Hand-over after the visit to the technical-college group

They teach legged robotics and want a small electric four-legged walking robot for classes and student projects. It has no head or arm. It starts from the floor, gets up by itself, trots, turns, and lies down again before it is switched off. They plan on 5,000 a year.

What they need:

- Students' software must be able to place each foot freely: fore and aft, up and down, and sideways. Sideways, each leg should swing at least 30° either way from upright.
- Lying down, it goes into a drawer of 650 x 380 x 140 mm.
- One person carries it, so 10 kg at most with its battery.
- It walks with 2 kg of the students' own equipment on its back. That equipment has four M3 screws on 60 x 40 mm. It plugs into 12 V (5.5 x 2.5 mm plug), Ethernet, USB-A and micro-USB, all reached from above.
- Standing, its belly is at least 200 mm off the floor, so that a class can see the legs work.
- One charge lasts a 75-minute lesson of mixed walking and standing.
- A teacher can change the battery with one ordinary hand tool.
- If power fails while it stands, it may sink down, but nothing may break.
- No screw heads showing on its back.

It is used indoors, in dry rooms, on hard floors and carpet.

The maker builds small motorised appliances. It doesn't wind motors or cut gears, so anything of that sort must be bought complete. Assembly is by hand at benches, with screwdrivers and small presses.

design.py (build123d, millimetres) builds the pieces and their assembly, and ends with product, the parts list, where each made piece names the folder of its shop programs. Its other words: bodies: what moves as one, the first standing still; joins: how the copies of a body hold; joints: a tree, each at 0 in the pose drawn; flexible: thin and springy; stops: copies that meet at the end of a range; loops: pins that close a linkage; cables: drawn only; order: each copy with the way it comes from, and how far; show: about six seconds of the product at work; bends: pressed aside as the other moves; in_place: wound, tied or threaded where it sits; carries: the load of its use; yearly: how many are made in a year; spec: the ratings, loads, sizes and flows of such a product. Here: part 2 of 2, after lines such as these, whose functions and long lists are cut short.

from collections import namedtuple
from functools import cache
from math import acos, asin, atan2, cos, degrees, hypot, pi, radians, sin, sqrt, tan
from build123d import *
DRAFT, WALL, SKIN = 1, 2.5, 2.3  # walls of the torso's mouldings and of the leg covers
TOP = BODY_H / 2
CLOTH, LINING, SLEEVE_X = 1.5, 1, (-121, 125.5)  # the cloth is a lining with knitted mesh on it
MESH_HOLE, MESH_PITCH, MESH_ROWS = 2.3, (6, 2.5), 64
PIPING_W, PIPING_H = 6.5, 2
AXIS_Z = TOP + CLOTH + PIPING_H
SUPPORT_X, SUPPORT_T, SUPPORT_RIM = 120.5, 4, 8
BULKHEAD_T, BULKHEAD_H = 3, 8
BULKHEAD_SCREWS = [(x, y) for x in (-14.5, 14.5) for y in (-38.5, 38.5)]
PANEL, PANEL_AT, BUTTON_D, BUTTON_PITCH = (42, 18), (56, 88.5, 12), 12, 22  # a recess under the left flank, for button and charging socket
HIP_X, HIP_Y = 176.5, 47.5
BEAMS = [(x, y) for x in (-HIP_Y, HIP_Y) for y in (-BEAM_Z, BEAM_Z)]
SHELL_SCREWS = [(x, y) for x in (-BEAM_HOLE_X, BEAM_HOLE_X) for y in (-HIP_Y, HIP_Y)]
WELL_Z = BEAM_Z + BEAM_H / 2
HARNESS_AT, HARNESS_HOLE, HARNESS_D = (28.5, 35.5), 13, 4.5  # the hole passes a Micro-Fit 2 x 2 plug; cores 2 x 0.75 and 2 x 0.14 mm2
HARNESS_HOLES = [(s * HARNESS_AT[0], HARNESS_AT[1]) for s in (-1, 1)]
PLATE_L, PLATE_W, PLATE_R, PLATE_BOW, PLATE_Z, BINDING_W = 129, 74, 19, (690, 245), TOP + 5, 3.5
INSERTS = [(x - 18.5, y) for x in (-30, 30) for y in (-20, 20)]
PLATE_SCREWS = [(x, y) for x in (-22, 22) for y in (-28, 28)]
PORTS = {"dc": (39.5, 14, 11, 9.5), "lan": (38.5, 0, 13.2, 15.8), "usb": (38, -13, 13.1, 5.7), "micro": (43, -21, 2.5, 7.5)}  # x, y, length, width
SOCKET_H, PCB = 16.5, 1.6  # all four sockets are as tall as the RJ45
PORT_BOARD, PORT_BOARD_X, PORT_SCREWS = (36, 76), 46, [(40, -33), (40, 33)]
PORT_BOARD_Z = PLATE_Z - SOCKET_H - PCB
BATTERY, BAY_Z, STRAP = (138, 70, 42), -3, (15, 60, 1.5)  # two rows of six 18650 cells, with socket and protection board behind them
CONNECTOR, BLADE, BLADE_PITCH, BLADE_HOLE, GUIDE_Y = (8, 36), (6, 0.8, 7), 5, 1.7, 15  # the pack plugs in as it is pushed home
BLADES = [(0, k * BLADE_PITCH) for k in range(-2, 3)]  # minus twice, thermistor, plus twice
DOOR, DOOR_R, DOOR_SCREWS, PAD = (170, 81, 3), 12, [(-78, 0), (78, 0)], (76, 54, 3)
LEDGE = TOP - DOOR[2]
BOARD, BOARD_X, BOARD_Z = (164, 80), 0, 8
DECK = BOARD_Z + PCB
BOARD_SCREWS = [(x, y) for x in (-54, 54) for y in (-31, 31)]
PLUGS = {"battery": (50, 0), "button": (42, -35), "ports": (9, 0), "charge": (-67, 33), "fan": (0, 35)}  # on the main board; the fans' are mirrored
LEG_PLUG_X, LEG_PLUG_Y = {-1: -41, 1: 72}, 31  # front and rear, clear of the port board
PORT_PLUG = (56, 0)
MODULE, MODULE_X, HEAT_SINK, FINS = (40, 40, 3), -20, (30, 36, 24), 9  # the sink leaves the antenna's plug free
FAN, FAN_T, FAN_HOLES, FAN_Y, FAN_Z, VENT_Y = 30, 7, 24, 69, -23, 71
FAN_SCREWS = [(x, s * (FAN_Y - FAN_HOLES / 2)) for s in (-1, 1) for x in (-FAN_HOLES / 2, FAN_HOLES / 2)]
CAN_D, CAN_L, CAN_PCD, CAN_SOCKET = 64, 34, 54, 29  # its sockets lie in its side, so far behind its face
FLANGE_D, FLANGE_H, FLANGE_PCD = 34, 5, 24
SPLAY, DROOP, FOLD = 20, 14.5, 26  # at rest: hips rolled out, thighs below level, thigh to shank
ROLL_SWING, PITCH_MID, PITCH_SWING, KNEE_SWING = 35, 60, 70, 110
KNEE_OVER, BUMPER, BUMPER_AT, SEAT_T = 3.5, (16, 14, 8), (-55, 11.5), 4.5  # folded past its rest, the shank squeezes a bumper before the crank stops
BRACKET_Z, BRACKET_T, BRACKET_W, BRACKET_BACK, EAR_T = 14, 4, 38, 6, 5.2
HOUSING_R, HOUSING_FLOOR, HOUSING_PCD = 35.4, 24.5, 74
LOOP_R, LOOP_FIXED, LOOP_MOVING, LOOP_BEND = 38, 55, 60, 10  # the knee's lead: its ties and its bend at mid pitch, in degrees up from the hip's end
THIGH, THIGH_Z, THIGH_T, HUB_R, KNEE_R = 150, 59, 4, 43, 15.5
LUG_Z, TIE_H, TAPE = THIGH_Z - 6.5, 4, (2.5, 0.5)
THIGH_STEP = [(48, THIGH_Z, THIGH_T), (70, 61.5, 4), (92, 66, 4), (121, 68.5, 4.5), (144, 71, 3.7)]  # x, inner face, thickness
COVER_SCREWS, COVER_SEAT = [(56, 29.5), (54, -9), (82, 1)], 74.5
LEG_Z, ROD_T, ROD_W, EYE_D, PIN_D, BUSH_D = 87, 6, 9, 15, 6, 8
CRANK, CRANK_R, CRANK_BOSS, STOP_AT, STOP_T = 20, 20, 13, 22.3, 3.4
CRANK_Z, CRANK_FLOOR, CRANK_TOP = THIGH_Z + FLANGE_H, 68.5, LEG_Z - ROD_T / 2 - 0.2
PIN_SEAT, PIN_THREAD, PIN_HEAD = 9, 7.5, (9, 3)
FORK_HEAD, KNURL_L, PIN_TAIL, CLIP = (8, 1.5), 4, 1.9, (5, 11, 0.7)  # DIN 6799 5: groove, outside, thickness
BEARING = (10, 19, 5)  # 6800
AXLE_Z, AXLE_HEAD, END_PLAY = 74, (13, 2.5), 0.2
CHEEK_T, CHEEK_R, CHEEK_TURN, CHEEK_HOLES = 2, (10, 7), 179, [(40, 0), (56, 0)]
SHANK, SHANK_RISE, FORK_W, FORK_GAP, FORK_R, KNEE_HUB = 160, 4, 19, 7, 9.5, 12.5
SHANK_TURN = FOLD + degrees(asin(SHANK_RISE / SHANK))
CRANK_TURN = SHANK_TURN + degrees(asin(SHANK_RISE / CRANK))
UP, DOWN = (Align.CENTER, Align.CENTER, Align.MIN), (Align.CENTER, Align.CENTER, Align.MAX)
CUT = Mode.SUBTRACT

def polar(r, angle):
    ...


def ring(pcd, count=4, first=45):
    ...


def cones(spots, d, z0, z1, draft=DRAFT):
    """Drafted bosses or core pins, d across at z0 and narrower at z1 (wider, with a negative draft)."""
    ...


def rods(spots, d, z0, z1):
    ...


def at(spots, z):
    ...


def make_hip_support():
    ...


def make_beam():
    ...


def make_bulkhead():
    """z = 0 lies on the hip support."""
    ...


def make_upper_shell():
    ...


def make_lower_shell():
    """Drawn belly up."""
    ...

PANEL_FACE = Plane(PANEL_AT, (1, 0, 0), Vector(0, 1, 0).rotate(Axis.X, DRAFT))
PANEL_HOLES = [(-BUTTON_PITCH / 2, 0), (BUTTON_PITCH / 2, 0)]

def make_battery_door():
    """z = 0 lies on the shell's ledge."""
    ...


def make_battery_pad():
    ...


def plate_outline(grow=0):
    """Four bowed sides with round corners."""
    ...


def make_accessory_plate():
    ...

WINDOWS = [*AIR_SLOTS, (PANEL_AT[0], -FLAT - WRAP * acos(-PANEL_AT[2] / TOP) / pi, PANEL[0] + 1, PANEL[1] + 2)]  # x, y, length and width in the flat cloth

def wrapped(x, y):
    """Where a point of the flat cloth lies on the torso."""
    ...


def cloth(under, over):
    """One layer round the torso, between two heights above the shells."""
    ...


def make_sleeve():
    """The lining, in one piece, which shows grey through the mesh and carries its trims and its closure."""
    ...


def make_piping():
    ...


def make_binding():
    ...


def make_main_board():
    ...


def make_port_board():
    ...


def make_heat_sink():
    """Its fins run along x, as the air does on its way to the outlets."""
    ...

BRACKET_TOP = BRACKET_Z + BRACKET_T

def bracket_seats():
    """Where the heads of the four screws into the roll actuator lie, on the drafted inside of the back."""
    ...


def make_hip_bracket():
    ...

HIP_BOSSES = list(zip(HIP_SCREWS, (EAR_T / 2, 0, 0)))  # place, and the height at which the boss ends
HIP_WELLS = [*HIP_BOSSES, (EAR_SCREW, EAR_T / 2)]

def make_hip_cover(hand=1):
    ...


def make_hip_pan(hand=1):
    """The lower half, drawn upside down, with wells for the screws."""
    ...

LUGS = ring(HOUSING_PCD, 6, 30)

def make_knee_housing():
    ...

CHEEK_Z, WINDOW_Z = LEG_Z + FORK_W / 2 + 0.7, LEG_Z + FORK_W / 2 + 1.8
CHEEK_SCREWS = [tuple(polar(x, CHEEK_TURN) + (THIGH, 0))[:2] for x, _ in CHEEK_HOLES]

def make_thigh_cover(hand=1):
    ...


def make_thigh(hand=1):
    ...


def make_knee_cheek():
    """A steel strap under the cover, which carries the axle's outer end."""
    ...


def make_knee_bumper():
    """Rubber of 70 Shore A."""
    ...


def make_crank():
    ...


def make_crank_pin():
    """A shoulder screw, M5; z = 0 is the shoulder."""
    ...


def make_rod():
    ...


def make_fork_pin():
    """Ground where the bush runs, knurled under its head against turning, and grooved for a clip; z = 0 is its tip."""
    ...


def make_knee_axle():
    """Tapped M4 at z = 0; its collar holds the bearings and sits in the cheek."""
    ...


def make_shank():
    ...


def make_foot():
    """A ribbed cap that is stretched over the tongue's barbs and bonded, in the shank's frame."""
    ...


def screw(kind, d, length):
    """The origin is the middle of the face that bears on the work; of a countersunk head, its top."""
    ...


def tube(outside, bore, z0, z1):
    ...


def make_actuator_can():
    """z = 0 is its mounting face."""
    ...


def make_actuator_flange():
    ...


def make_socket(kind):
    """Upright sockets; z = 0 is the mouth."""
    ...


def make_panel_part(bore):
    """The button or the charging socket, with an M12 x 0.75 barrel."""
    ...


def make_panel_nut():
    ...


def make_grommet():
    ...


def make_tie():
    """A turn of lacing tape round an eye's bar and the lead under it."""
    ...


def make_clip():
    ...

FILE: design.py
def make_battery():
    """z = 0 lies on the bay's floor. The socket is at that side, and the strap over it at the other."""
    x, y = PLUGS["battery"]
    with BuildPart() as pack:
        add(block(*BATTERY, 5))
        with Locations((x - 2, y, BATTERY[2])):
            Box(*STRAP, align=UP)
            Box(STRAP[0], STRAP[1] - 16, STRAP[2] / 2, align=UP, mode=CUT)
        with Locations((x, y)):
            with Locations(BLADES):
                Box(BLADE[0] + 1, BLADE[1], BLADE[2] + 1, align=UP, mode=CUT)
            with Locations((0, -GUIDE_Y), (0, GUIDE_Y)):
                Cylinder(2.1, BLADE[2] + 4, align=UP, mode=CUT)
    return pack.part

def make_battery_connector():
    """z = 0 is the pack's face. Two pointed posts centre the pack before the blades enter."""
    with BuildPart() as connector:
        with Locations((0, 0, 0.5)):
            Box(*CONNECTOR, BOARD_Z - BAY_Z - 0.5, align=UP)
            with Locations(BLADES):
                Box(*BLADE[:2], BLADE[2] + 0.5, align=DOWN)
        posts = [(0, -GUIDE_Y), (0, GUIDE_Y)]
        add(rods(posts, 4, -BLADE[2], 0.5) + cones(posts, 4, -BLADE[2], -BLADE[2] - 3, 25))
    return connector.part


def make_mesh():
    """Knitted with its openings in staggered rows; it is sewn on the lining and trimmed to it."""
    (pitch, row), keep_out = MESH_PITCH, plate_outline(BINDING_W / 2)
    columns = int((SLEEVE_X[1] - SLEEVE_X[0] - 2 * PIPING_W) / pitch)
    spots = [(sum(SLEEVE_X) / 2 + i * pitch / 2, j * row) for j in range(-MESH_ROWS, MESH_ROWS + 1) for i in range(-columns, columns + 1) if (i + j) % 2]
    clear = lambda x, y: not keep_out.is_inside((x, y)) and all(abs(x - u) > a / 2 + row or abs(y - v) > b / 2 + row for u, v, a, b in WINDOWS)
    with BuildPart() as mesh:
        add(cloth(LINING, CLOTH))
        with Locations([wrapped(x, y) for x, y in spots if clear(x, y)]):
            Cylinder(MESH_HOLE / 2, 2 * CLOTH, mode=CUT)
    return mesh.part


def make_fan():
    with BuildPart() as fan:
        with BuildSketch():
            RectangleRounded(FAN, FAN, 2)
            Circle(FAN / 2 - 1, mode=CUT)
            Circle(7)
            with PolarLocations(0, 3):
                Rectangle(FAN - 1, 1.2)
            with GridLocations(FAN_HOLES, FAN_HOLES, 2, 2):
                Circle(1.6, mode=CUT)
        extrude(amount=FAN_T)
    return fan.part


def block(length, width, height, corner=1):
    with BuildPart() as part:
        with BuildSketch():
            RectangleRounded(length, width, corner)
        extrude(amount=height)
    return part.part


# Where everything sits

Leg = namedtuple("Leg", "name end side hand axis roll hip cover housing thigh crank rod shank")
TORSO, FLIP = Pos(Z=AXIS_Z), Rot(X=180)
BELLY = TORSO * FLIP
ENDS = [Plane((e * SUPPORT_X, 0, AXIS_Z), (0, e, 0), (e, 0, 0)).location for e in (-1, 1)]


def leg(name, end, side):
    hand, origin = -side, Vector(end * HIP_X, side * HIP_Y, AXIS_Z)
    out, up = Vector(0, side * cos(radians(SPLAY)), sin(radians(SPLAY))), Vector(0, -side * sin(radians(SPLAY)), cos(radians(SPLAY)))
    thigh = Plane(origin, (1, 0, 0), out).location * Rot(Z=-hand * DROOP)
    return Leg(name, end, side, hand, out,
               roll=Plane((end * SUPPORT_X, origin.Y, AXIS_Z), (0, 1, 0), (end, 0, 0)).location,
               hip=Plane(origin, (end, 0, 0), out).location,
               cover=Plane(origin, (end, 0, 0), up).location,
               housing=thigh * Rot(Z=hand * PITCH_MID),
               thigh=thigh,
               crank=thigh * Rot(Z=hand * CRANK_TURN),
               rod=thigh * Pos(polar(CRANK, hand * CRANK_TURN)) * Pos(Z=LEG_Z),
               shank=thigh * Pos(THIGH, 0, LEG_Z) * Rot(Z=hand * SHANK_TURN) * Rot(X=90 - 90 * hand))


LEGS = [leg("front left", -1, -1), leg("rear left", 1, -1), leg("front right", -1, 1), leg("rear right", 1, 1)]
LEFT, RIGHT = LEGS[:2], LEGS[2:]
DIAGONAL = {hand: [g for g in LEGS if g.end * g.side == hand] for hand in (1, -1)}


def on_loop(g, angle):
    """The hip's frame, turned up from the hip's end about the pitch axis."""
    return g.hip * Rot(Z=-g.end * g.side * angle)


def moving_tie(g):
    return LOOP_MOVING + g.end * (PITCH_MID - DROOP)


if __name__ == "__main__":
    sunk3, sunk4, button3, short, long = screw("sunk", 3, 10), screw("sunk", 4, 12), screw("button", 3, 10), screw("pan", 2.9, 9.5), screw("pan", 2.9, 13)
    support, beam, bulkhead, piping, insert, fan, nut = make_hip_support(), make_beam(), make_bulkhead(), make_piping(), tube(4, 3, -5, 0), make_fan(), make_panel_nut()
    can, flange, bracket, housing, crank = make_actuator_can(), make_actuator_flange(), make_hip_bracket(), make_knee_housing(), make_crank()
    pin, rod, axle, bush = make_crank_pin(), make_rod(), make_knee_axle(), tube(BUSH_D + 0.035, PIN_D + 0.02, -ROD_T / 2, ROD_T / 2)
    inner, outer = tube(12.9, BEARING[0], 0, BEARING[2]), tube(BEARING[1], 13.2, 0, BEARING[2])
    fork_pin, cheek, axle_screw, sunk8 = make_fork_pin(), make_knee_cheek(), screw("button", 4, 10), screw("sunk", 3, 8)
    bearings = [g.thigh * Pos(THIGH, 0, z) for g in LEGS for z in (LEG_Z - FORK_W / 2, LEG_Z + FORK_W / 2 - BEARING[2])]
    panel = [BELLY * PANEL_FACE.location * p for p in at(PANEL_HOLES, 0)]
    tie, clip, bumper = make_tie(), make_clip(), make_knee_bumper()
    in_pan = lambda g, spot, z: g.cover * Pos(spot[0], g.end * g.side * spot[1], -z - WALL) * FLIP
    port = {kind: TORSO * Pos(x, y, PLATE_Z) * make_socket(kind) for kind, (x, y, *_) in PORTS.items()}
    assembly = Compound(children=[
        *[end * support for end in ENDS],  # Hip support
        *[end * p * make_grommet() for end in ENDS for p in at(HARNESS_HOLES, 0)],  # Grommet
        *[TORSO * Pos(0, y, z) * beam for y, z in BEAMS],  # Beam
        *[end * p * sunk4 for end in ENDS for p in at(BEAMS, SUPPORT_T)],  # Beam screw
        *[end * Pos(Z=SUPPORT_T) * bulkhead for end in ENDS],  # Bulkhead
        *[end * p * sunk3 for end in ENDS for p in at(BULKHEAD_SCREWS, SUPPORT_T + BULKHEAD_T)],  # Bulkhead screw
        panel[0] * make_panel_part((9.6, 9, 0)),  # Power button-1
        panel[1] * make_panel_part((5.7, 2, -8)),  # Charging socket-1
        *[p * Pos(Z=-WALL) * nut for p in panel],  # Panel nut
        TORSO * make_upper_shell(),  # Upper shell-1
        BELLY * make_lower_shell(),  # Lower shell-1
        *[half * p * button3 for half in (TORSO, BELLY) for p in at(SHELL_SCREWS, WELL_Z + WALL)],  # Shell screw
        TORSO * make_sleeve(),  # Sleeve-1
        TORSO * make_mesh(),  # Mesh-1
        *[TORSO * Pos(X=x) * piping for x in (SLEEVE_X[0] + PIPING_W / 2, SLEEVE_X[1] - PIPING_W / 2)],  # Piping
        TORSO * make_binding(),  # Binding-1
        BELLY * Pos(sum(SLEEVE_X) / 2, 0, TOP + CLOTH) * block(220, 25, 1.5),  # Closure-1
        TORSO * make_accessory_plate(),  # Accessory plate-1
        *[TORSO * p * insert for p in at(INSERTS, PLATE_Z)],  # Plate insert
        *[TORSO * p * FLIP * short for p in at(PLATE_SCREWS, WELL_Z)],  # Plate screw
        TORSO * Pos(Z=PORT_BOARD_Z) * make_port_board(),  # Port board-1
        port["dc"],  # DC socket-1
        port["lan"],  # Ethernet socket-1
        port["usb"],  # USB socket-1
        port["micro"],  # Micro-USB socket-1
        *[TORSO * p * FLIP * short for p in at(PORT_SCREWS, PORT_BOARD_Z)],  # Port screw
        TORSO * Pos(-80, 0, TOP - WALL) * FLIP * block(10, 40, 0.5),  # Antenna-1
        TORSO * Pos(Z=BOARD_Z) * make_main_board(),  # Main board-1
        *[TORSO * p * short for p in at(BOARD_SCREWS, DECK)],  # Board screw
        TORSO * Pos(MODULE_X, 0, DECK) * block(*MODULE),  # Computer module-1
        TORSO * Pos(MODULE_X, 0, DECK + MODULE[2]) * make_heat_sink(),  # Heat sink-1
        *[TORSO * Pos(0, s * FAN_Y, FAN_Z) * fan for s in (-1, 1)],  # Fan
        *[TORSO * p * long for p in at(FAN_SCREWS, FAN_Z + FAN_T)],  # Fan screw
        TORSO * Pos(*PLUGS["battery"], BAY_Z) * make_battery_connector(),  # Battery connector-1
        BELLY * Pos(Z=-BAY_Z) * make_battery(),  # Battery-1
        BELLY * Pos(Z=LEDGE) * make_battery_door(),  # Battery door-1
        BELLY * Pos(Z=LEDGE - PAD[2]) * make_battery_pad(),  # Battery pad-1
        *[BELLY * p * insert for p in at(DOOR_SCREWS, LEDGE)],  # Door insert
        *[BELLY * p * sunk8 for p in at(DOOR_SCREWS, TOP)],  # Door screw
        *[p * can for g in LEGS for p in (g.roll * Rot(Z=45), g.hip * Pos(Z=BRACKET_Z), g.thigh * Pos(Z=THIGH_Z))],  # Actuator
        *[p * flange for g in LEGS for p in (g.roll * Rot(Z=g.end * g.side * SPLAY), g.housing * Pos(Z=BRACKET_Z), g.crank * Pos(Z=THIGH_Z))],  # Actuator flange
        *[g.roll * p * sunk3 for g in LEGS for p in at(ring(CAN_PCD, first=0), SUPPORT_T)],  # Roll screw
        *[g.hip * bracket for g in LEGS],  # Hip bracket
        *[g.hip * p * sunk4 for g in LEGS for p in bracket_seats()],  # Bracket screw
        *[g.hip * p * sunk3 for g in LEGS for p in at(ring(CAN_PCD), BRACKET_TOP)],  # Pitch screw
        *[g.cover * make_hip_cover(1) for g in DIAGONAL[1]],  # Hip cover A
        *[g.cover * make_hip_cover(-1) for g in DIAGONAL[-1]],  # Hip cover B
        *[g.cover * FLIP * make_hip_pan(-1) for g in DIAGONAL[1]],  # Hip pan A
        *[g.cover * FLIP * make_hip_pan(1) for g in DIAGONAL[-1]],  # Hip pan B

        *[in_pan(g, *boss) * screw("pan", 2.9, 16) for g in LEGS for boss in HIP_BOSSES],  # Hip screw
        *[in_pan(g, *HIP_WELLS[-1]) * short for g in LEGS],  # Ear screw
        *[on_loop(g, angle) * Pos(LOOP_R, 0, z) * tie for g in LEGS for angle, z in ((LOOP_FIXED, BRACKET_Z), (moving_tie(g), LUG_Z))],  # Harness tie
        *[g.housing * housing for g in LEGS],  # Knee housing
        *[g.housing * p * sunk4 for g in LEGS for p in at(ring(FLANGE_PCD), HOUSING_FLOOR)],  # Housing screw
        *[g.thigh * make_thigh(1) for g in LEFT],  # Left thigh
        *[g.thigh * make_thigh(-1) for g in RIGHT],  # Right thigh
        *[g.thigh * p * button3 for g in LEGS for p in at(ring(CAN_PCD), THIGH_Z + THIGH_T)],  # Knee screw
        *[g.thigh * p * button3 for g in LEGS for p in at(LUGS, THIGH_Z + THIGH_T)],  # Thigh screw

        *[g.thigh * make_thigh_cover(1) for g in LEFT],  # Left thigh cover
        *[g.thigh * make_thigh_cover(-1) for g in RIGHT],  # Right thigh cover
        *[g.thigh * Pos(x, g.hand * y, COVER_SEAT) * FLIP * long for g in LEGS for x, y in COVER_SCREWS],  # Cover screw
        *[g.crank * crank for g in LEGS],  # Crank
        *[g.crank * p * sunk4 for g in LEGS for p in at(ring(FLANGE_PCD), CRANK_FLOOR)],  # Crank screw
        *[g.crank * Pos(CRANK, 0, CRANK_TOP - PIN_SEAT) * pin for g in LEGS],  # Crank pin
        *[g.rod * rod for g in LEGS],  # Rod
        *[g.rod * Pos(X=x) * bush for g in LEGS for x in (0, THIGH)],  # Bush
        *[g.rod * Pos(THIGH, 0, -FORK_W / 2 - PIN_TAIL) * fork_pin for g in LEGS],  # Fork pin
        *[g.rod * Pos(THIGH, 0, -FORK_W / 2 - CLIP[2]) * Rot(Z=180) * clip for g in LEGS],  # Fork clip
        *[g.shank * Pos(BUMPER_AT[0], BUMPER_AT[1] + BUMPER[2]) * Rot(X=90 - g.hand * DRAFT) * bumper for g in LEGS],  # Knee bumper
        *[g.thigh * Pos(THIGH, 0, AXLE_Z) * axle for g in LEGS],  # Knee axle
        *[g.thigh * Pos(THIGH, 0, THIGH_STEP[-1][1]) * FLIP * axle_screw for g in LEGS],  # Axle screw
        *[g.thigh * Pos(THIGH, 0, CHEEK_Z) * Rot(Z=g.hand * CHEEK_TURN) * cheek for g in LEGS],  # Knee cheek
        *[g.thigh * Pos(x, g.hand * y, CHEEK_Z + CHEEK_T) * sunk8 for g in LEGS for x, y in CHEEK_SCREWS],  # Cheek screw
        *[p * inner for p in bearings],  # Inner ring
        *[p * outer for p in bearings],  # Outer ring
        *[g.shank * make_shank() for g in LEGS],  # Shank
        *[g.shank * make_foot() for g in LEGS],  # Foot
    ])


def made(folder, material, finish):
    return {"folder": folder, "material": material, "finish": finish}


def bought(name, material, finish, grams=None, **more):
    return {"bought": name, "material": material, "finish": finish, **({"grams": grams} if grams else {}), **more}


def thread(d, pitch, spots, z0, z1, male=False):
    return [{"male": male, "d": d, "pitch": pitch, "from": [x, y, z0], "to": [x, y, z1]} for x, y in spots]


def copies(name, count, group=0):
    """The names of a piece's copies in one of several equal groups."""
    return [f"{name}-{group * count + k + 1}" for k in range(count)]


def put(names, way=None, travel=30):
    return {"put": names.split(", ") if isinstance(names, str) else names, **({"from": list(way), "travel": travel} if way else {})}


WHITE, GREY, BLACK, CAST, NYLON = "#f2f2f2 plastic", "#adadad plastic", "#1c1c1c plastic", "aluminium A380", "PA6-GF30"
ACTUATOR = "brushless joint actuator 24 V, 9:1 planetary, 4.5 N m rated, 12 N m peak, with output bearing for tilting loads of 27 N m at peak and 10 N m in a trot, encoder, and RS-485 driver that shorts the windings when power is lost"
PANEL_THREAD = thread(BUTTON_D, 0.75, [(0, 0)], 0, -10, True)
# Screws that join metal to metal, and the crank pins, go in with thread locker, which is no piece or join here; those in or on plastics go in dry
SCREWS = {"ISO10642 M4x12": ["Beam", "Bracket", "Housing", "Crank"], "ISO10642 M3x10": ["Bulkhead", "Roll", "Pitch"], "ISO10642 M3x8": ["Door", "Cheek"],
          "ISO7380 M3x10": ["Shell", "Knee", "Thigh"], "ISO7380 M4x10": ["Axle"], "TAPPING 2.9x9.5": ["Plate", "Port", "Board", "Ear"], "TAPPING 2.9x13": ["Fan", "Cover"], "TAPPING 2.9x16": ["Hip"]}
SOCKETS = ["DC socket-1", "Ethernet socket-1", "USB socket-1", "Micro-USB socket-1"]
TRIMS = ["Piping-1", "Piping-2", "Binding-1", "Closure-1"]
X, Y, Z = Vector(1, 0, 0), Vector(0, 1, 0), Vector(0, 0, 1)
bodies, joins, joints, stops, loops, modules, hip_steps = {"torso": []}, [], [], [], [], {-1: [], 1: []}, []

for n, g in enumerate(LEGS):
    one = lambda name: f"{name}-{n + 1}"
    some = lambda name, count: copies(name, count, n)
    hand, kind, nth = "Left" if g.hand > 0 else "Right", "A" if g.end * g.side > 0 else "B", n // 2 + 1
    thigh, thigh_cover, hip_cover, hip_pan = f"{hand} thigh-{n % 2 + 1}", f"{hand} thigh cover-{n % 2 + 1}", f"Hip cover {kind}-{nth}", f"Hip pan {kind}-{nth}"
    cans, flanges, ties, support = some("Actuator", 3), some("Actuator flange", 3), some("Harness tie", 2), f"Hip support-{n % 2 + 1}"
    hip_body, thigh_body, crank_body, rod_body, shank_body = (f"{g.name} {part}" for part in ("hip", "thigh", "crank", "rod", "shank"))
    bodies[hip_body] = [flanges[0], cans[1], one("Hip bracket"), hip_cover, hip_pan, *some("Bracket screw", 4), *some("Pitch screw", 4), *some("Hip screw", 3), one("Ear screw"), ties[0]]
    bodies[thigh_body] = [flanges[1], cans[2], one("Knee housing"), thigh, thigh_cover, one("Knee axle"), one("Axle screw"), one("Knee cheek"), *some("Cheek screw", 2), *some("Inner ring", 2),
                          *some("Housing screw", 4), *some("Knee screw", 4), *some("Thigh screw", 6), *some("Cover screw", 3), one("Knee bumper"), ties[1]]
    bodies[crank_body] = [flanges[2], one("Crank"), one("Crank pin"), *some("Crank screw", 4)]
    bodies[rod_body] = [one("Rod"), *some("Bush", 2)]
    bodies[shank_body] = [one("Shank"), one("Foot"), one("Fork pin"), one("Fork clip"), *some("Outer ring", 2)]
    joins += [[bush, one("Rod"), "press"] for bush in some("Bush", 2)] + [[piece, one("Shank"), "press"] for piece in [one("Fork pin"), *some("Outer ring", 2)]]
    joins += [[one("Foot"), one("Shank"), "glue"], [one("Knee bumper"), thigh, "glue"], [one("Fork clip"), one("Fork pin"), "snap"]]
    joins += [[ties[0], one("Hip bracket"), "tie"], [ties[1], one("Knee housing"), "tie"]]

    out, along, up = g.axis, X * g.end, Plane(g.cover).z_dir
    for name, on, moves, place, axis, span, can, flange, meet in (
            ("roll", "torso", hip_body, g.roll, X * g.side, [-SPLAY - ROLL_SWING, ROLL_SWING - SPLAY], cans[0], flanges[0], [one("Hip bracket"), support]),
            ("pitch", hip_body, thigh_body, g.thigh, out * -g.hand, [PITCH_MID - DROOP - PITCH_SWING, PITCH_MID - DROOP + PITCH_SWING], cans[1], flanges[1], [one("Knee housing"), one("Hip bracket")]),
            ("knee", thigh_body, crank_body, g.thigh, out * g.hand, [-KNEE_OVER, KNEE_SWING], cans[2], flanges[2], [one("Crank"), thigh])):
        joints.append({"name": f"{g.name} {name}", "type": "hinge", "on": on, "moves": moves, "at": place.position, "axis": axis, "range": span, "holds_by": [can, flange], "lifted": True})
        stops += [{"joint": f"{g.name} {name}", "at": angle, "between": meet} for angle in span]
    joints += [{"name": f"{g.name} rod", "type": "hinge", "on": crank_body, "moves": rod_body, "at": g.rod.position, "axis": out},
               {"name": f"{g.name} shank", "type": "hinge", "on": thigh_body, "moves": shank_body, "at": g.shank.position, "axis": out}]
    loops.append({"between": [rod_body, shank_body], "at": (g.rod * Pos(X=THIGH)).position, "axis": out})

    rings = list(zip(some("Inner ring", 2), some("Outer ring", 2)))
    modules[g.end] += [
        put([cans[0], flanges[0]], -along), put(some("Roll screw", 4), along), put(one("Hip bracket"), along), put(some("Bracket screw", 4), along, 100),
        {"put": [cans[1], flanges[1]], "path": [out * -6, along * 80]}, put(some("Pitch screw", 4), out), put(one("Knee housing"), out), put(some("Housing screw", 4), out, 60),
        {"put": ties, "in_place": "tied"},
        {"group": thigh_body, "steps": [put(thigh), put(one("Knee bumper"), Plane(g.shank).y_dir * -1), put([cans[2], flanges[2]], -out), put(some("Knee screw", 4), out)]}, put("@" + thigh_body, out, 50),
        put(some("Thigh screw", 6), out), put(one("Crank"), out), put(some("Crank screw", 4), out, 40),
        {"group": rod_body, "steps": [put(one("Rod")), put(some("Bush", 2), out)]},
        {"group": shank_body, "steps": [put(one("Shank")), put(list(rings[0]), -out), put(list(rings[1]), out), put(one("Foot"), Plane(g.shank).x_dir * -1),
                                        put("@" + rod_body, Plane(g.rod).y_dir * g.hand), put(one("Fork pin"), out), put(one("Fork clip"), Plane(g.rod).x_dir)]},
        put("@" + shank_body, out),
        put(one("Knee axle"), out), put(one("Axle screw"), -out), put(one("Crank pin"), out), put(one("Knee cheek"), out), put(some("Cheek screw", 2), out),
        put(thigh_cover, out, 50), put(some("Cover screw", 3), -out)]
    hip_steps += [{"put": [hip_cover], "path": [up * 2 + out * 1.4, up * 70]}, put(hip_pan, -up, 60), put([*some("Hip screw", 3), one("Ear screw")], -up, 60)]

module_steps = [{"group": f"legs {k + 1}", "steps": [
    put(f"Hip support-{k + 1}"), put(copies("Grommet", 2, k), X * end), put(f"Bulkhead-{k + 1}", X * end), put(copies("Bulkhead screw", 4, k), X * end), *modules[end]]}
    for k, end in enumerate((-1, 1))]
FLANK = Plane(BELLY * PANEL_FACE.location).z_dir


def beam_screws(k, way):
    """They come in beside the hip brackets, from below and from above."""
    return [{"put": copies("Beam screw", 4, k)[j::2], "path": [way * 16, Z * (80 * j - 40)]} for j in (0, 1)]


def cable(d, colour, *points):
    """Each point: a body, a frame, a place and a direction in that frame."""
    return {"d": d, "finish": f"{colour} rubber", "through": [[body, (frame * Pos(p)).position, (frame * Pos(way)).position - frame.position] for body, frame, p, way in points]}


def inside(*points):
    return [("torso", TORSO, p, way) for p, way in points]


BUTTON_BACK, CHARGE_BACK = ((FLIP * PANEL_FACE.location * p).position for p in at(PANEL_HOLES, -19))
cables = [cable(4, "grey", *inside(((PORT_PLUG[0], 0, PORT_BOARD_Z + PCB), X + Z), ((70, 0, 39), -Z), ((40, 0, 30), -X), ((*PLUGS["ports"], DECK), -Z))),
          cable(3, "grey", *inside((BUTTON_BACK, -FLANK), ((43, -56, 4), Z), ((42, -45, 24), Y), ((*PLUGS["button"], DECK), -Z))),
          cable(1.1, "black", *inside(((-80, 15, TOP - WALL - 0.5), -Z), ((-58, 15, 26), X - Z), ((MODULE_X - 17.5, 15, DECK + MODULE[2]), -Z)))]
for s, colour in ((1, "red"), (-1, "black")):
    (fx, fy), (cx, cy) = PLUGS["fan"], PLUGS["charge"]
    cables += [cable(1.6, colour, *inside((CHARGE_BACK + X * 2 * s, -FLANK), ((60 + s, -56, 14), Z), ((0, -52 + s, 29), -X), ((-62 + s, -20, 30), Y), ((cx + s, cy, DECK), -Z)))]
    cables += [cable(1, colour, *inside(((fx + s, t * (FAN_Y - FAN / 2 + 0.5), FAN_Z + FAN_T), Z), ((fx + s, t * 44, 21), (0, -t, 0)), ((fx + s, t * fy, DECK), -Z))) for t in (-1, 1)]
for g in LEGS:  # four-core harness of fine strands, from actuator to actuator
    e, s, hip, thigh = g.end, g.side, f"{g.name} hip", f"{g.name} thigh"
    (hy, hz), socket_x, socket_z = HARNESS_AT, e * (SUPPORT_X - CAN_SOCKET), BRACKET_Z - CAN_SOCKET
    on_can = lambda angle: (socket_x, s * (HIP_Y - polar(CAN_D / 2, angle).X), polar(CAN_D / 2, angle).Y)
    cables += [cable(HARNESS_D, "black", *inside(((LEG_PLUG_X[e], s * LEG_PLUG_Y, DECK), Z), ((e * 78, s * 17, 34), (e, -s, 0)), (on_can(35), (0, s, -1)))),
               cable(HARNESS_D, "black", *inside((on_can(55), (e, -s, 1)), ((e * (SUPPORT_X - 10), s * hy, hz), X * e), ((e * (SUPPORT_X + SUPPORT_T), s * hy, hz), X * e)),
                     (hip, g.cover, (-4, e * s * socket_z, CAN_D / 2), (1, 0, -0.3)))]
    # Between its two ties the knee's lead is 124 long and lies round the housing as a U of radius 19, which rolls half as far as the thigh turns
    low, high, tied = BRACKET_Z - HARNESS_D / 2, LUG_Z - HARNESS_D / 2, moving_tie(g)
    bend, up = LOOP_BEND + (tied - LOOP_MOVING) / 2, Y * -e * s
    stations = [(hip, 90, CAN_D / 2, socket_z, X + Z), (hip, 82, LOOP_R, 0, Z - up / 2), (hip, LOOP_FIXED, LOOP_R, low, -up), (hip, bend, LOOP_R, low, -up),
                (hip, bend - degrees((high - low) / 2 / LOOP_R), LOOP_R, (low + high) / 2, Z), (thigh, bend, LOOP_R, high, up), (thigh, (bend + tied) / 2, LOOP_R, high, up), (thigh, tied, LOOP_R, high, up),
                (thigh, tied + 27, LOOP_R, high - 11, up / 2 - Z), (thigh, tied + 30, CAN_D / 2, THIGH_Z - CAN_SOCKET, -X - Z)]
    cables += [cable(HARNESS_D, "black", *[(body, on_loop(g, angle), (r, 0, z), way) for body, angle, r, z, way in stations])]

STANCE = (-SPLAY, 42, 90)


def gait(roll, pitch, knee, raised=()):
    return {f"{g.name} {name}": angle for n, g in enumerate(LEGS) for name, angle in (("roll", roll), ("pitch", pitch - 6 * (n in raised)), ("knee", knee - 30 * (n in raised)))}


product = {
    "name": "Quadruped robot",
    "yearly": 5000,
    "pieces": {
        "Hip support": made("hip_support", CAST, "aluminium"),
        "Beam": made("beam", "aluminium 6061-T6", "aluminium"),
        "Bulkhead": made("bulkhead", NYLON, BLACK),
        "Upper shell": made("upper_shell", "PC-ABS", GREY),
        "Lower shell": made("lower_shell", "PC-ABS", GREY),
        "Battery door": made("battery_door", "aluminium 5052-H32", "aluminium"),
        "Battery pad": made("battery_pad", "foam", "black foam"),
        "Sleeve": made("sleeve", "fabric", "#a8a8a8 fabric"),
        "Accessory plate": made("accessory_plate", "PC-ABS", BLACK),
        "Main board": made("main_board", "FR4", "green"),
        "Port board": made("port_board", "FR4", "green"),
        "Heat sink": made("heat_sink", "aluminium 6063-T6", "aluminium"),
        "Hip bracket": made("hip_bracket", CAST, "aluminium"),
        "Hip cover A": made("hip_cover_a", "PC-ABS", WHITE),
        "Hip cover B": made("hip_cover_b", "PC-ABS", WHITE),
        "Hip pan A": made("hip_pan_a", "PC-ABS", WHITE),
        "Hip pan B": made("hip_pan_b", "PC-ABS", WHITE),
        "Knee housing": made("knee_housing", CAST, "aluminium"),
        "Left thigh": made("left_thigh", CAST, "#1c1c1c paint"),
        "Right thigh": made("right_thigh", CAST, "#1c1c1c paint"),
        "Left thigh cover": made("left_thigh_cover", "PC-ABS", WHITE),
        "Right thigh cover": made("right_thigh_cover", "PC-ABS", WHITE),
        "Crank": {**made("crank", CAST, "aluminium"), "threads": thread(5, 0.8, [(CRANK, 0)], CRANK_TOP - PIN_SEAT, CRANK_Z + 2)},
        "Crank pin": {**made("crank_pin", "case-hardening steel 16MnCr5", "blackened steel"), "threads": thread(5, 0.8, [(0, 0)], 0, -PIN_THREAD, True)},
        "Rod": made("rod", "aluminium 6061-T6", "#242424 paint"),
        "Knee axle": made("knee_axle", "stainless steel 303", "stainless steel"),
        "Knee cheek": made("knee_cheek", "structural steel S355", "blackened steel"),
        "Fork pin": made("fork_pin", "case-hardening steel 16MnCr5", "blackened steel"),
        "Knee bumper": made("knee_bumper", "rubber NR", "black rubber"),
        "Shank": made("shank", NYLON, BLACK),
        "Foot": made("foot", "rubber NR", "black rubber"),
        "Actuator": bought(ACTUATOR, "aluminium", "dark grey paint", 280, threads=thread(3, 0.5, ring(CAN_PCD), 0, -8)),
        "Actuator flange": bought(ACTUATOR, "steel", "steel", 50, threads=thread(4, 0.7, ring(FLANGE_PCD), FLANGE_H, FLANGE_H - 9)),
        "Battery": bought("lithium-ion pack 21.6 V 5 Ah, 6S2P 18650, cased, with protection and balancing board, thermistor, blade socket and pull strap", "ABS", "dark grey plastic", 620),
        "Battery connector": bought("five-blade battery connector for boards, pitch 5, 15 A a blade, with guide posts", "brass", "black plastic", 6),
        "Computer module": bought("Linux computer module 5 V 4 W, castellated, with radio, Ethernet and USB", "FR4", "black plastic", 12),
        "Antenna": bought("self-adhesive 2.4 GHz foil antenna with coaxial lead", "PET", "black plastic", 2),
        "Fan": bought("fan 30 x 7, 5 V 0.6 W", "PBT", "black plastic", 8),
        "Power button": bought("momentary push switch 12 mm, 36 V 2 A, with red and green ring lamp", "aluminium", "black paint", 8, threads=PANEL_THREAD),
        "Charging socket": bought("panel socket 5.5 x 2.1, 12 mm, 30 V 5 A", "brass", "black paint", 8, threads=PANEL_THREAD),
        "Panel nut": bought("panel nut M12 x 0.75", "brass", "nickel", threads=thread(BUTTON_D, 0.75, [(0, 0)], 0, -2.5)),
        "DC socket": bought("upright board socket 5.5 x 2.5, 12 V 3 A", "PBT", "#2a2a2a plastic", 3),
        "Ethernet socket": bought("upright shielded RJ45 socket with magnetics", "brass", "nickel", 5, inside="black plastic"),
        "USB socket": bought("upright USB-A socket", "brass", "nickel", 2),
        "Micro-USB socket": bought("upright micro-USB B socket, tall", "brass", "nickel", 1, inside="black plastic"),
        "Mesh": bought("warp-knitted polyester mesh 0.5 mm, by the metre", "fabric", "white fabric", 14),
        "Piping": bought("polyester piping 6.5 mm, by the metre", "fabric", "white fabric", 4),
        "Binding": bought("polyester piping 3.5 mm, by the metre", "fabric", "#262626 fabric", 2),
        "Closure": bought("hook-and-loop tape 25 mm, by the metre", "fabric", "white fabric", 4),
        "Grommet": bought("split cable grommet, bore 4.5, for a 13 hole in a 4 wall", "rubber", "black rubber"),
        "Harness tie": bought("polyester lacing tape 2.5 mm, by the metre", "fabric", "black fabric"),
        "Fork clip": {"bought": "DIN6799 5", "finish": "blackened steel", "flexible": True},
        "Plate insert": {"bought": "INSERT M3x5", "finish": "nickel"},
        "Door insert": {"bought": "INSERT M3x5"},
        "Bush": bought("wrapped bush 6 x 8 x 6, ISO 3547, steel-backed with a PTFE lining", "steel", "steel"),
        "Inner ring": {"bought": "BEARING 6800"},
        "Outer ring": {"bought": "BEARING 6800"},
        **{f"{use} screw": {"bought": size, "finish": "zinc steel" if use == "Shell" else "blackened steel"} for size, uses in SCREWS.items() for use in uses},
    },
    "bodies": bodies,
    "joins": joins + [[piece, "Mesh-1", "sew"] for piece in ["Sleeve-1", *TRIMS]]  # the closure is a hook and a loop tape, each sewn to one end
    + [[insert, "Accessory plate-1", "press"] for insert in copies("Plate insert", 4)] + [[insert, "Lower shell-1", "press"] for insert in copies("Door insert", 2)]  # knurled and set hot
    + [[socket, "Port board-1", "solder"] for socket in SOCKETS]
    + [["Computer module-1", "Main board-1", "solder"], ["Battery connector-1", "Main board-1", "solder"]]
    + [["Heat sink-1", "Computer module-1", "glue"], ["Antenna-1", "Upper shell-1", "glue"], ["Battery pad-1", "Battery door-1", "glue"]],
    "joints": joints,
    "stops": stops,
    "loops": loops,
    "bends": [list(pair) for pair in zip(copies("Knee bumper", 4), copies("Shank", 4))],
    "cables": cables,
    "order": [
        *module_steps, put("@legs 1"), put(copies("Beam", 4), X), *beam_screws(0, -X), put("@legs 2", X, 60), *beam_screws(1, X), *hip_steps,
        {"group": "main board", "steps": [put("Main board-1"), put("Computer module-1", Z), put("Battery connector-1", -Z), put("Heat sink-1", Z)]},
        {"group": "belly", "steps": [put("Lower shell-1"), put(copies("Door insert", 2), -Z), put("Power button-1, Charging socket-1", FLANK), put(copies("Panel nut", 2), -FLANK, 20),
                                     put("@main board", Z), put(copies("Board screw", 4), Z), put(copies("Fan", 2), Z), put(copies("Fan screw", 4), Z)]},
        put("@belly", -Z, 90), put(copies("Shell screw", 4, 1), -Z),
        {"group": "ports", "steps": [put("Port board-1"), put(SOCKETS, Z)]},
        {"group": "plate", "steps": [put("Accessory plate-1"), put(copies("Plate insert", 4), Z)]},
        {"group": "back", "steps": [put("Upper shell-1"), put("Antenna-1", -Z), put("@plate", Z), put(copies("Plate screw", 4), -Z), put("@ports", -Z), put(copies("Port screw", 2), -Z)]},
        put("@back", Z, 70), put(copies("Shell screw", 4, 0), Z), put("Battery-1", -Z, 60),
        {"group": "door", "steps": [put("Battery door-1"), put("Battery pad-1", Z)]}, put("@door", -Z), put(copies("Door screw", 2), -Z),
        *[{"put": [piece], "in_place": "wound"} for piece in ["Sleeve-1", "Mesh-1", *TRIMS]],  # sewn together first, then wrapped round and closed under the belly
    ],
    "show": [{"move": gait(*STANCE), "seconds": 1.6}, *[{"move": gait(*STANCE, pair), "seconds": 0.6} for pair in ((0, 3), (1, 2)) * 2], {"move": gait(0, 0, 0), "seconds": 1.6}],
    "carries": [{"on": ["Accessory plate-1"], "newtons": 20}],
    "spec": {"size": [570, 335, None], "grams": 8700, "volts": 21.6, "watts": 70, "run_hours": 1.5,
             "work": [{"drive": "front left knee", "by": "motor", "out": "front left shank", "travel": KNEE_SWING, "newtons": 4500, "rated": 12000}],
             "loads": [{"joint": "front left knee", "newton_metres": 12}]},
}
